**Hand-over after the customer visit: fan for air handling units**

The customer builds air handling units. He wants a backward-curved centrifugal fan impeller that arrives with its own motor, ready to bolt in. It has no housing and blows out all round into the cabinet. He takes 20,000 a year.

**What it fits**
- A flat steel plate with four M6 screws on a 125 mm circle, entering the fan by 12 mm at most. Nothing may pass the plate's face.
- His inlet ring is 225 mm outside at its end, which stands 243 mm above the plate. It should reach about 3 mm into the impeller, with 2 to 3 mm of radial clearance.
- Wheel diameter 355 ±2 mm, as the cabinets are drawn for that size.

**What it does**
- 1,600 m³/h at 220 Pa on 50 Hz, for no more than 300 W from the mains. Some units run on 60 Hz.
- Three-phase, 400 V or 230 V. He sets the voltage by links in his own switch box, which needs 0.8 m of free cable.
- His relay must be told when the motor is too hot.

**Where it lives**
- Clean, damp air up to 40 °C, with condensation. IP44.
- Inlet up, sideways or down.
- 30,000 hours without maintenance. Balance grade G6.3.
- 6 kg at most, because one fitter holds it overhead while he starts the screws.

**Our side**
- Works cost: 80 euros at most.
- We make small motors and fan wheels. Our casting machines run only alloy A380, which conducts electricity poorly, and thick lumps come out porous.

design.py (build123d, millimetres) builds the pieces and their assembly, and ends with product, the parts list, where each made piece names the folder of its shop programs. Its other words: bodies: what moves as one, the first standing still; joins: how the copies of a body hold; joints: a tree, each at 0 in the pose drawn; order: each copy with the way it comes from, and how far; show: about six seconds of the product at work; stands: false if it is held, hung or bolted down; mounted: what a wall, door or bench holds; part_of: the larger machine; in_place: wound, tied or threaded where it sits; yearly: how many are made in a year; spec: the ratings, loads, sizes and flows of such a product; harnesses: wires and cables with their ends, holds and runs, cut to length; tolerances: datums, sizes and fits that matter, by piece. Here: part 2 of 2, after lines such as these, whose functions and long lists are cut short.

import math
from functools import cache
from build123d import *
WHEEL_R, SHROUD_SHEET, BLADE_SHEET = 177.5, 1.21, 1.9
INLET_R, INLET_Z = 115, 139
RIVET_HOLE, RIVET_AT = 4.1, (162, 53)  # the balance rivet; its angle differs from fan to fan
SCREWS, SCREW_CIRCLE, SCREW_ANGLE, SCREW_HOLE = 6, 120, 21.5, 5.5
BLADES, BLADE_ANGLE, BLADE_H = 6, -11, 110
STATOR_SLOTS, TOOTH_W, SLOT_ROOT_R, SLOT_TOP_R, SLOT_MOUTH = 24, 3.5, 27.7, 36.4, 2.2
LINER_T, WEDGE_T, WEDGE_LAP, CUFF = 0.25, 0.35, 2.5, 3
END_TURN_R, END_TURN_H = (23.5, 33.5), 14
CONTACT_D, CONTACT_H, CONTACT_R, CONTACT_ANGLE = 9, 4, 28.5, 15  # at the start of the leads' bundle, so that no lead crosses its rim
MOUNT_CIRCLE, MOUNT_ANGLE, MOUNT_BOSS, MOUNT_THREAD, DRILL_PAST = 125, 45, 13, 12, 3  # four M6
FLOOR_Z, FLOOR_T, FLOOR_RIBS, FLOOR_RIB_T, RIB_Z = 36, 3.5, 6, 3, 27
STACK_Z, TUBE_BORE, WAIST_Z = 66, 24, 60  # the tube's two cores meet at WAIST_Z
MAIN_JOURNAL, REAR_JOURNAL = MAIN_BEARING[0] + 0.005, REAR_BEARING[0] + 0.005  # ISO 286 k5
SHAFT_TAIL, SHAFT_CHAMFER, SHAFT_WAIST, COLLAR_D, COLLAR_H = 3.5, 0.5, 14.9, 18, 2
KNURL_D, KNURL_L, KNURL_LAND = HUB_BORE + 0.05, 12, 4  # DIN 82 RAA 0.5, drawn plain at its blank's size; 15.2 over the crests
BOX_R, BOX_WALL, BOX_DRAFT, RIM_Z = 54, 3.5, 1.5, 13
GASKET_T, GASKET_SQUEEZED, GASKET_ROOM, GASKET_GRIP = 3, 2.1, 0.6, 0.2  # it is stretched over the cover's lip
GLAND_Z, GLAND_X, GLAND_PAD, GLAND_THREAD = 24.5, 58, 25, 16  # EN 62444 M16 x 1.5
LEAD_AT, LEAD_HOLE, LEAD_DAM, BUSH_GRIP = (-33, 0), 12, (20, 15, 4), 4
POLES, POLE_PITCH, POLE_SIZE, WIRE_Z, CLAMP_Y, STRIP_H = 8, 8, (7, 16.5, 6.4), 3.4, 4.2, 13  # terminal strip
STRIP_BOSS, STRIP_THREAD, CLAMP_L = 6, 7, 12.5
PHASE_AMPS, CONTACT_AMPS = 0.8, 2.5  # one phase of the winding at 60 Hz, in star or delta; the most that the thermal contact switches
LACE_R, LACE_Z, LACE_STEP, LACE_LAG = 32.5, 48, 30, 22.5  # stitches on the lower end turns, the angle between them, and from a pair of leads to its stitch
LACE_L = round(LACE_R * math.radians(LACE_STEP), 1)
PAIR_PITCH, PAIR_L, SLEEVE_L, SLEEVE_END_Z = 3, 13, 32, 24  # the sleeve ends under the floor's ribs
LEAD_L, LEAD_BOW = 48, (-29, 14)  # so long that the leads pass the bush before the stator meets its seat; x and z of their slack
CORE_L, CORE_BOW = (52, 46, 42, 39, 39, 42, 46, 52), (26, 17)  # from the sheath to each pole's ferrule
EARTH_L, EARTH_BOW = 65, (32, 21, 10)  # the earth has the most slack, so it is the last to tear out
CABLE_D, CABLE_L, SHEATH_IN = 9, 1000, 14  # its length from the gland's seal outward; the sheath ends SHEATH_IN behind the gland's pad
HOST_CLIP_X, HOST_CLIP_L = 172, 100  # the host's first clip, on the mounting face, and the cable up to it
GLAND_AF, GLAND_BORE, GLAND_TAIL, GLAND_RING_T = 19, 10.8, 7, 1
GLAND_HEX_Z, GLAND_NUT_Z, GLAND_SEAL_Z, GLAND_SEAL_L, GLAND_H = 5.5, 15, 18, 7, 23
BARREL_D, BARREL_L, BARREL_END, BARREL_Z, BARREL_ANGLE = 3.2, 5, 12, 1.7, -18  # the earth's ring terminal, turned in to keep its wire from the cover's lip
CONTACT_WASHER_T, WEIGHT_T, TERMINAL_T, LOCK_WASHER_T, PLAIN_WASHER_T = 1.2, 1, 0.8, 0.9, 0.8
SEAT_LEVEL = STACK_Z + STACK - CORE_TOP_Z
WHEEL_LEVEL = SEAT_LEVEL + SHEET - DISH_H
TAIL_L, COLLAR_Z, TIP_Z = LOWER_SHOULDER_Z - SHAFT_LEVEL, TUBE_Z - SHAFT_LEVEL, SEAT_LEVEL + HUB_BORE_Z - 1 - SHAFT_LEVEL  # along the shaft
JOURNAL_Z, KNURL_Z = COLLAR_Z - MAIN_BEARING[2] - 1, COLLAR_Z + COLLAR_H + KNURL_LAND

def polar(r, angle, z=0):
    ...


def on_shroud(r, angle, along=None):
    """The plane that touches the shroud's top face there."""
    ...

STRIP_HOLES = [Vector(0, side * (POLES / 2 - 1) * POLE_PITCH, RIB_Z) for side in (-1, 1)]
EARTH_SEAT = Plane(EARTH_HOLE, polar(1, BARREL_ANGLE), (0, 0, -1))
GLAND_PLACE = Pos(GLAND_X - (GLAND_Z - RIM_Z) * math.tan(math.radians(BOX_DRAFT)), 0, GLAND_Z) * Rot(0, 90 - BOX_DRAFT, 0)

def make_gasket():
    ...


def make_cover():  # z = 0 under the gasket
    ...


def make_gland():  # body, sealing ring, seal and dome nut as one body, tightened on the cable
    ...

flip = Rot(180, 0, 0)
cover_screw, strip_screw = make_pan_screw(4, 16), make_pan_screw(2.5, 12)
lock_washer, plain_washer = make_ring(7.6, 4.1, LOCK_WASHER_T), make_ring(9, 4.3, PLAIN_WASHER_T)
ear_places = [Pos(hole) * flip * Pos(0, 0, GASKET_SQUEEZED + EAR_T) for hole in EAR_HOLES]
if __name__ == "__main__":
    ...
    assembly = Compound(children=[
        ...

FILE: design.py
        *[Pos(hole) * flip * Pos(0, 0, POLE_SIZE[2]) * strip_screw for hole in STRIP_HOLES],  # Strip screw
        GLAND_PLACE * make_gland(),  # Cable gland-1
        Pos(0, 0, RIM_Z - GASKET_T) * make_gasket(),  # Gasket-1
        Pos(0, 0, RIM_Z - GASKET_SQUEEZED) * make_cover(),  # Cover-1
        *[place * plain_washer for place in ear_places],  # Cover washer
        *[place * Pos(0, 0, PLAIN_WASHER_T) * lock_washer for place in ear_places],  # Cover lock washer
        *[place * Pos(0, 0, PLAIN_WASHER_T + LOCK_WASHER_T) * cover_screw for place in ear_places],  # Cover screw
    ])


def copies(name, count):
    return [f"{name}-{i + 1}" for i in range(count)]


def made(folder, material, finish, **more):
    return {"folder": folder, "material": material, "finish": finish, **more}


def bought(name, material, finish, **more):
    return {"bought": name, "material": material, "finish": finish, **more}


def put(names, way, travel):
    return {"put": [names] if isinstance(names, str) else names, "from": list(way), "travel": travel}


def wire_end(on, by, at, out, **more):
    return {"on": on, "by": by, "at": list(at), "out": list(out), **more}


def hold(at, along, **more):
    return {"at": list(at), "along": list(along), **more}


ABOVE, BELOW = (0, 0, 1), (0, 0, -1)
GLAND = Plane(GLAND_PLACE)
COIL_END_LEVEL = STACK_Z - CUFF - END_TURN_H
COLOURS = {"U1": "brown", "V1": "blue", "W1": "black", "U2": "red", "V2": "grey", "W2": "orange", "TB1": "white", "TB2": "white"}  # poles 1 to 8 from -y, marked to IEC 60034-8
NETS = [(net, colour, CONTACT_AMPS if "TB" in net else PHASE_AMPS) for net, colour in COLOURS.items()]
CORES = [*NETS, ("PE", "green-yellow", 0)]
POLE_Y = {net: (i - (POLES - 1) / 2) * POLE_PITCH for i, net in enumerate(COLOURS)}
PAIRS = {pair: CONTACT_ANGLE + i * LACE_STEP for i, pair in enumerate(("TB", "U", "V", "W"))}  # the angle at which two leads leave the end turns
STITCHES = {f"{name} stitch": CONTACT_ANGLE + LACE_LAG + i * LACE_STEP for i, name in enumerate((*PAIRS, "sleeve"))}


def pair_end(pair):
    """The contact comes with its leads; a phase's are welded to its wire, and each joint is sleeved and buried in the end turns."""
    on, by = ("Thermal contact-1", "lead") if pair == "TB" else ("Winding-1", "weld")
    angle = PAIRS[pair]
    return wire_end(on, by, polar(CONTACT_R, angle, COIL_END_LEVEL), polar(1, angle + 80, -0.5), row=list(polar(1, angle)), pitch=PAIR_PITCH)


def ferrules(side, after):
    """DIN 46228-4, one to a clamp: the stator's leads enter the strip from -x, the cable's cores from +x."""
    return {net: wire_end("Terminal clamps-1", "ferrule", (side * CLAMP_L / 2, y, RIB_Z - WIRE_Z), (side, 0, 0), after=after) for net, y in POLE_Y.items()}


def to_pole(start, length, bow, net):
    """The slack bows towards the cover, away from the floor's ribs."""
    return [start, length, [bow[0], POLE_Y[net], bow[1]], net]


STATOR_LEADS = {  # laced on with glass tape and sleeved in glass braid before the stator is varnished
    "name": "Stator leads", "after": "Thermal contact-1",
    "ends": {**{pair: pair_end(pair) for pair in PAIRS}, **ferrules(-1, "Strip screw-2")},
    "holds": {
        **{name: hold(polar(LACE_R, angle, LACE_Z), polar(1, angle + 90), by="tape", on="Winding-1") for name, angle in STITCHES.items()},
        "sleeve end": hold((*LEAD_AT, SLEEVE_END_Z), BELOW),
    },
    "runs": [
        *[[pair, PAIR_L, f"{pair} stitch"] for pair in PAIRS],
        ["TB stitch", LACE_L, "U stitch", LACE_L, "V stitch", LACE_L, "W stitch"],
        {"via": ["W stitch", LACE_L, "sleeve stitch", SLEEVE_L, [*LEAD_AT, FLOOR_Z], "sleeve end"], "cover": "white sleeve"},
        *[to_pole("sleeve end", LEAD_L, LEAD_BOW, net) for net in POLE_Y],
    ],
    "wires": [[net, f"{net[:-1]}.{net[-1]}", f"{net}.1", f"0.5 mm2 PTFE 600 V {colour}", amps] for net, colour, amps in NETS],
}
SUPPLY_CABLE = {  # the host links star or delta at its far end; it is laid only as far as the host's first clip
    "name": "Supply cable", "after": "Cable gland-1",
    "ends": {
        "host": {"by": "open", "at": [HOST_CLIP_X, 0, CABLE_D / 2], "out": [-1, 0, 0]},
        "sheath end": hold(GLAND.origin - GLAND.z_dir * SHEATH_IN, -GLAND.z_dir, by="strip"),
        **ferrules(1, "Earth screw-1"),
        "PE": wire_end("Stator flange-1", "ring M4", EARTH_SEAT.from_local_coords((BARREL_END, 0, BARREL_Z)), EARTH_SEAT.x_dir, drawn="Earth terminal-1"),  # the rotor lies behind the host's guard
    },
    "holds": {"gland": hold(GLAND.origin + GLAND.z_dir * GLAND_SEAL_Z, -GLAND.z_dir, by="Cable gland-1", after="Earth screw-1")},
    "runs": [
        ["host", HOST_CLIP_L, "gland", GLAND_SEAL_Z + SHEATH_IN, "sheath end"],
        *[to_pole("sheath end", length, CORE_BOW, net) for net, length in zip(POLE_Y, CORE_L)],
        ["sheath end", EARTH_L, list(EARTH_BOW), "PE"],
    ],
    "cables": [{
        "kind": f"9G0.75 grey PVC cable 500 V 105 C, add {CABLE_L - HOST_CLIP_L} mm past the open end", "d": CABLE_D, "from": "host", "to": "sheath end",
        "cores": [[net, net, net, colour, amps] for net, colour, amps in CORES],
    }],
    "wires": [[net, f"sheath end.{net}", f"{net}.1", f"0.75 mm2 flex {colour}", amps] for net, colour, amps in CORES],
}

product = {
    "name": "Backward-curved motorised fan impeller, 355 mm, three-phase",
    "yearly": 20000,
    "pieces": {
        "Shroud": made("shroud", "aluminium 5052-H32", "aluminium"),
        "Blade": made("blade", "aluminium 5052-H32", "aluminium", set=True),
        "Back plate": made("back_plate", "aluminium 5052-H32", "aluminium"),
        "Rotor bell": made("rotor_bell", "aluminium A380", "#a9ac98 paint"),
        "Rotor core": made("rotor_core", "electrical steel M400-50A", "steel"),
        "Squirrel cage": made("squirrel_cage", "aluminium A380", "aluminium"),
        "Shaft": made("shaft", "steel C45", "#a9ac98 paint"),
        "Stator flange": made("stator_flange", "aluminium A380", "#a9ac98 paint"),
        "Stator core": made("stator_core", "electrical steel M400-50A", "steel"),
        "Slot liner": made("slot_liner", "aramid paper", "white plastic"),
        "Slot wedge": made("slot_wedge", "aramid paper", "white plastic"),
        "Winding": made("winding", "copper winding", "copper"),
        "Gasket": made("gasket", "foam", "black rubber"),  # closed-cell EPDM sponge, 35 to 65 kPa at 25 % squeeze
        "Cover": made("cover", "PA6-GF30 V0", "black plastic"),
        "Bearing inner ring": {"bought": "BEARING 6001"},
        "Bearing outer ring": {"bought": "BEARING 6001"},
        "Main bearing inner ring": {"bought": "BEARING 6002"},
        "Main bearing outer ring": {"bought": "BEARING 6002"},
        "Wave washer": bought("wave spring washer for a 32 bearing seat, 31.6 x 26.4 x 0.4, free height 3, 50 N at 1.6", "spring steel", "bright steel", flexible=True),  # it pushes the rotor the way that the air does
        "Bore circlip": bought("bore circlip DIN 472 28 x 1.2, groove 29.4 x 1.3", "spring steel", "blackened spring steel", flexible=True),
        "Bearing cap": bought("sealing end cap 28 x 4, NBR on a steel cup", "rubber NBR", "black rubber", grams=4),
        "Circlip": bought("shaft circlip DIN 471 12 x 1, groove 11.5 x 1.1", "spring steel", "blackened spring steel", flexible=True),
        "Wheel screw": {"bought": "ISO4017 M5x12", "finish": "zinc steel"},
        "Contact washer": bought("contact washer NF E 25-511 M5, 5.1 x 12.2 x 1.2", "spring steel", "blackened steel"),
        "Balance screw": {"bought": "ISO7045 M4x8", "finish": "zinc steel"},
        "Balance washer": bought("plain washer 4.3 x 11 x 1", "mild steel", "zinc steel"),
        "Balance rivet": bought("steel blind rivet 4 x 6, dome, zinc steel, grip 1 to 2.5", "mild steel", "zinc steel", set=True),
        "Thermal contact": bought("bimetal winding thermostat 9 x 4, insulated, opens at 155 C, 250 V 2.5 A, with 0.5 mm2 PTFE leads", "steel", "white plastic", grams=2),
        "Lead bush": bought("nylon snap bushing for a 12 mm hole, bore 9, panel up to 4 mm", "pa6", "black plastic", flexible=True),
        "Cable gland": bought(
            "nylon cable gland M16 x 1.5 for a tapped wall, with sealing ring, without locknut, cable 4.5 to 10, IP68", "pa6", "light grey plastic", grams=6.4,
            threads=[{"male": True, "d": GLAND_THREAD, "pitch": 1.5, "from": [0, 0, 0], "to": [0, 0, -GLAND_TAIL]}],
        ),
        "Terminal strip": bought("8-way screw terminal strip, pitch 8, 2.5 mm2, 450 V", "pa6", "white plastic", grams=7),
        "Terminal clamps": bought("8-way screw terminal strip, pitch 8, 2.5 mm2, 450 V", "brass", "brass", grams=11),
        "Strip screw": {"bought": "ISO7045 M2.5x12", "finish": "zinc steel"},
        "Earth terminal": bought("crimp ring terminal DIN 46234 M4, 1 mm2", "copper, tinned", "tin"),
        **dict.fromkeys(("Lock washer", "Cover lock washer", "Balance lock washer"), bought("spring lock washer M4, DIN 127 B, 4.1 x 7.6 x 0.9", "zinc steel", "zinc steel")),
        "Cover washer": {"bought": "ISO7089 M4", "finish": "zinc steel"},
        "Earth screw": {"bought": "ISO7045 M4x10", "finish": "zinc steel"},
        "Cover screw": {"bought": "ISO7045 M4x16", "finish": "zinc steel"},
    },
    "bodies": {
        "stator": ["Stator flange-1"],
        "rotor": [
            "Rotor bell-1", "Rotor core-1", "Squirrel cage-1", "Shaft-1", "Circlip-1", "Main bearing inner ring-1", "Bearing inner ring-1",
            "Back plate-1", *copies("Blade", BLADES), "Shroud-1", *copies("Contact washer", SCREWS), *copies("Wheel screw", SCREWS),
            "Balance lock washer-1", "Balance screw-1", "Balance washer-1", "Balance rivet-1",
        ],
    },
    "joins": [
        *[[blade, disc, "stake"] for blade in copies("Blade", BLADES) for disc in ("Back plate-1", "Shroud-1")],
        ["Squirrel cage-1", "Rotor core-1", "overmould"],
        *[["Rotor bell-1", piece, "overmould"] for piece in ("Rotor core-1", "Squirrel cage-1")],
        *[[piece, "Shaft-1", "press"] for piece in ("Rotor bell-1", "Main bearing inner ring-1", "Bearing inner ring-1")],
        ["Bearing cap-1", "Stator flange-1", "press"],
        ["Gasket-1", "Cover-1", "press"],
        ["Stator core-1", "Stator flange-1", "press"],
        *[[liner, piece, "glue"] for liner in copies("Slot liner", STATOR_SLOTS) for piece in ("Stator core-1", "Winding-1")],  # here and below, the impregnating varnish
        *[[wedge, "Winding-1", "glue"] for wedge in copies("Slot wedge", STATOR_SLOTS)],
        ["Thermal contact-1", "Winding-1", "glue"],
        ["Lead bush-1", "Stator flange-1", "snap"],
        *[["Balance rivet-1", piece, "stake"] for piece in ("Shroud-1", "Balance washer-1")],  # set by its mandrel
    ],
    "joints": [{"name": "wheel", "type": "hinge", "on": "stator", "moves": "rotor", "at": [0, 0, SEAT_LEVEL], "axis": [0, 0, -1]}],
    "harnesses": [STATOR_LEADS, SUPPLY_CABLE],
    "order": [
        {"put": ["Stator flange-1"]},
        put("Lead bush-1", BELOW, 30),
        {"group": "wound stator", "steps": [
            {"put": ["Stator core-1"]},
            put(copies("Slot liner", STATOR_SLOTS), ABOVE, 75),
            {"put": ["Winding-1"], "in_place": "wound"},
            put(copies("Slot wedge", STATOR_SLOTS), ABOVE, 90),
            put("Thermal contact-1", BELOW, 10),  # laced in before the stator is varnished
        ]},
        put("@wound stator", ABOVE, 120),  # its eight leads go through the bush first
        put("Wave washer-1", ABOVE, 40),
        {"group": "rotor", "steps": [
            {"put": ["Rotor core-1"]},
            put("Squirrel cage-1", ABOVE, 90),  # the cage is cast in place, and the bell round both
            put("Rotor bell-1", ABOVE, 130),
            put("Shaft-1", BELOW, 140),
            put(["Main bearing outer ring-1", "Main bearing inner ring-1"], BELOW, 120),  # each bearing is pressed on by its inner ring
        ]},
        put("@rotor", ABOVE, 130),
        put(["Bearing outer ring-1", "Bearing inner ring-1"], BELOW, 50),
        put("Circlip-1", BELOW, 45),
        put("Bore circlip-1", BELOW, 45),
        put("Bearing cap-1", BELOW, 40),
        put(["Terminal strip-1", "Terminal clamps-1"], BELOW, 35),
        put(copies("Strip screw", 2), BELOW, 40),
        put("Cable gland-1", GLAND.z_dir, 25),  # the cable goes in ring terminal first; the dome nut is tightened when all cores are fast
        put("Earth terminal-1", BELOW, 30),
        put("Lock washer-1", BELOW, 30),
        put("Earth screw-1", BELOW, 35),
        {"group": "cover", "steps": [{"put": ["Cover-1"]}, put("Gasket-1", ABOVE, 15)]},
        put("@cover", BELOW, 30),
        *[put(copies(name, 4), BELOW, 45) for name in ("Cover washer", "Cover lock washer", "Cover screw")],
        {"group": "wheel", "steps": [{"put": ["Back plate-1"]}, put(copies("Blade", BLADES), ABOVE, 20), put("Shroud-1", ABOVE, 40)]},
        put("@wheel", ABOVE, 80),
        put(copies("Contact washer", SCREWS), ABOVE, 150),
        put(copies("Wheel screw", SCREWS), ABOVE, 150),
        put("Balance lock washer-1", ABOVE, 150),  # both weights go into holes that are drilled where the balancing machine asks
        put("Balance screw-1", ABOVE, 150),
        put("Balance washer-1", on_shroud(*RIVET_AT).z_dir, 20),
        put("Balance rivet-1", -on_shroud(*RIVET_AT).z_dir, 15),
    ],
    "show": [{"move": {"wheel": 180}, "seconds": 2}, {"move": {"wheel": 1440}, "seconds": 4, "steady": True}],
    "stands": False,
    "part_of": "air handling unit",  # which brings inlet ring, guard, switch, fuses and the thermal contact's relay
    "mounted": ["Stator flange-1"],
    "tolerances": {"Shaft": {  # measured from main journal and collar; the knurl's size is that of its turned blank
        "datums": [[MAIN_JOURNAL / 2, 0, (JOURNAL_Z + COLLAR_Z) / 2], [(MAIN_JOURNAL + COLLAR_D) / 4, 0, COLLAR_Z]],
        "features": [{"at": [KNURL_D / 2, 0, KNURL_Z + KNURL_L / 2], "size": "h8", "ra": 3.2}],
    }},
    "spec": {
        "volts": 400, "watts": 270, "ip": 44, "grams": 6100,  # in star at 50 Hz; 430 W at 60 Hz
        "size": [2 * WHEEL_R, 2 * WHEEL_R, WHEEL_LEVEL + INLET_Z],
        "mates": [
            ["Stator flange-1", f"PCD {MOUNT_CIRCLE}"], ["Stator flange-1", "M6"],
            *[[piece, f"{seat} {bearing}"] for piece, seat in (("Stator flange-1", "housing seat"), ("Shaft-1", "shaft seat")) for bearing in (6001, 6002)],
        ],
        "loads": [
            {"joint": "wheel", "newton_metres": 4},  # at starting; 1.2 at 1370 rpm
            {"on": "Shroud-1", "newtons": 18, "way": [0, 0, 1]},  # air thrust
            {"on": "Blade-1", "newtons": 335, "way": list(polar(1, 110)), "at": list(polar(111, 110, WHEEL_LEVEL + 52))},  # its own pull at 1590 rpm, at its centre of mass
        ],
        "flows": [{"of": "air", "bar": 0.004, "in": [0, 0, WHEEL_LEVEL + INLET_Z - 5], "out": list(polar(WHEEL_R - 5, 0, WHEEL_LEVEL + BLADE_H / 2)), "bore": 60}],
    },
}
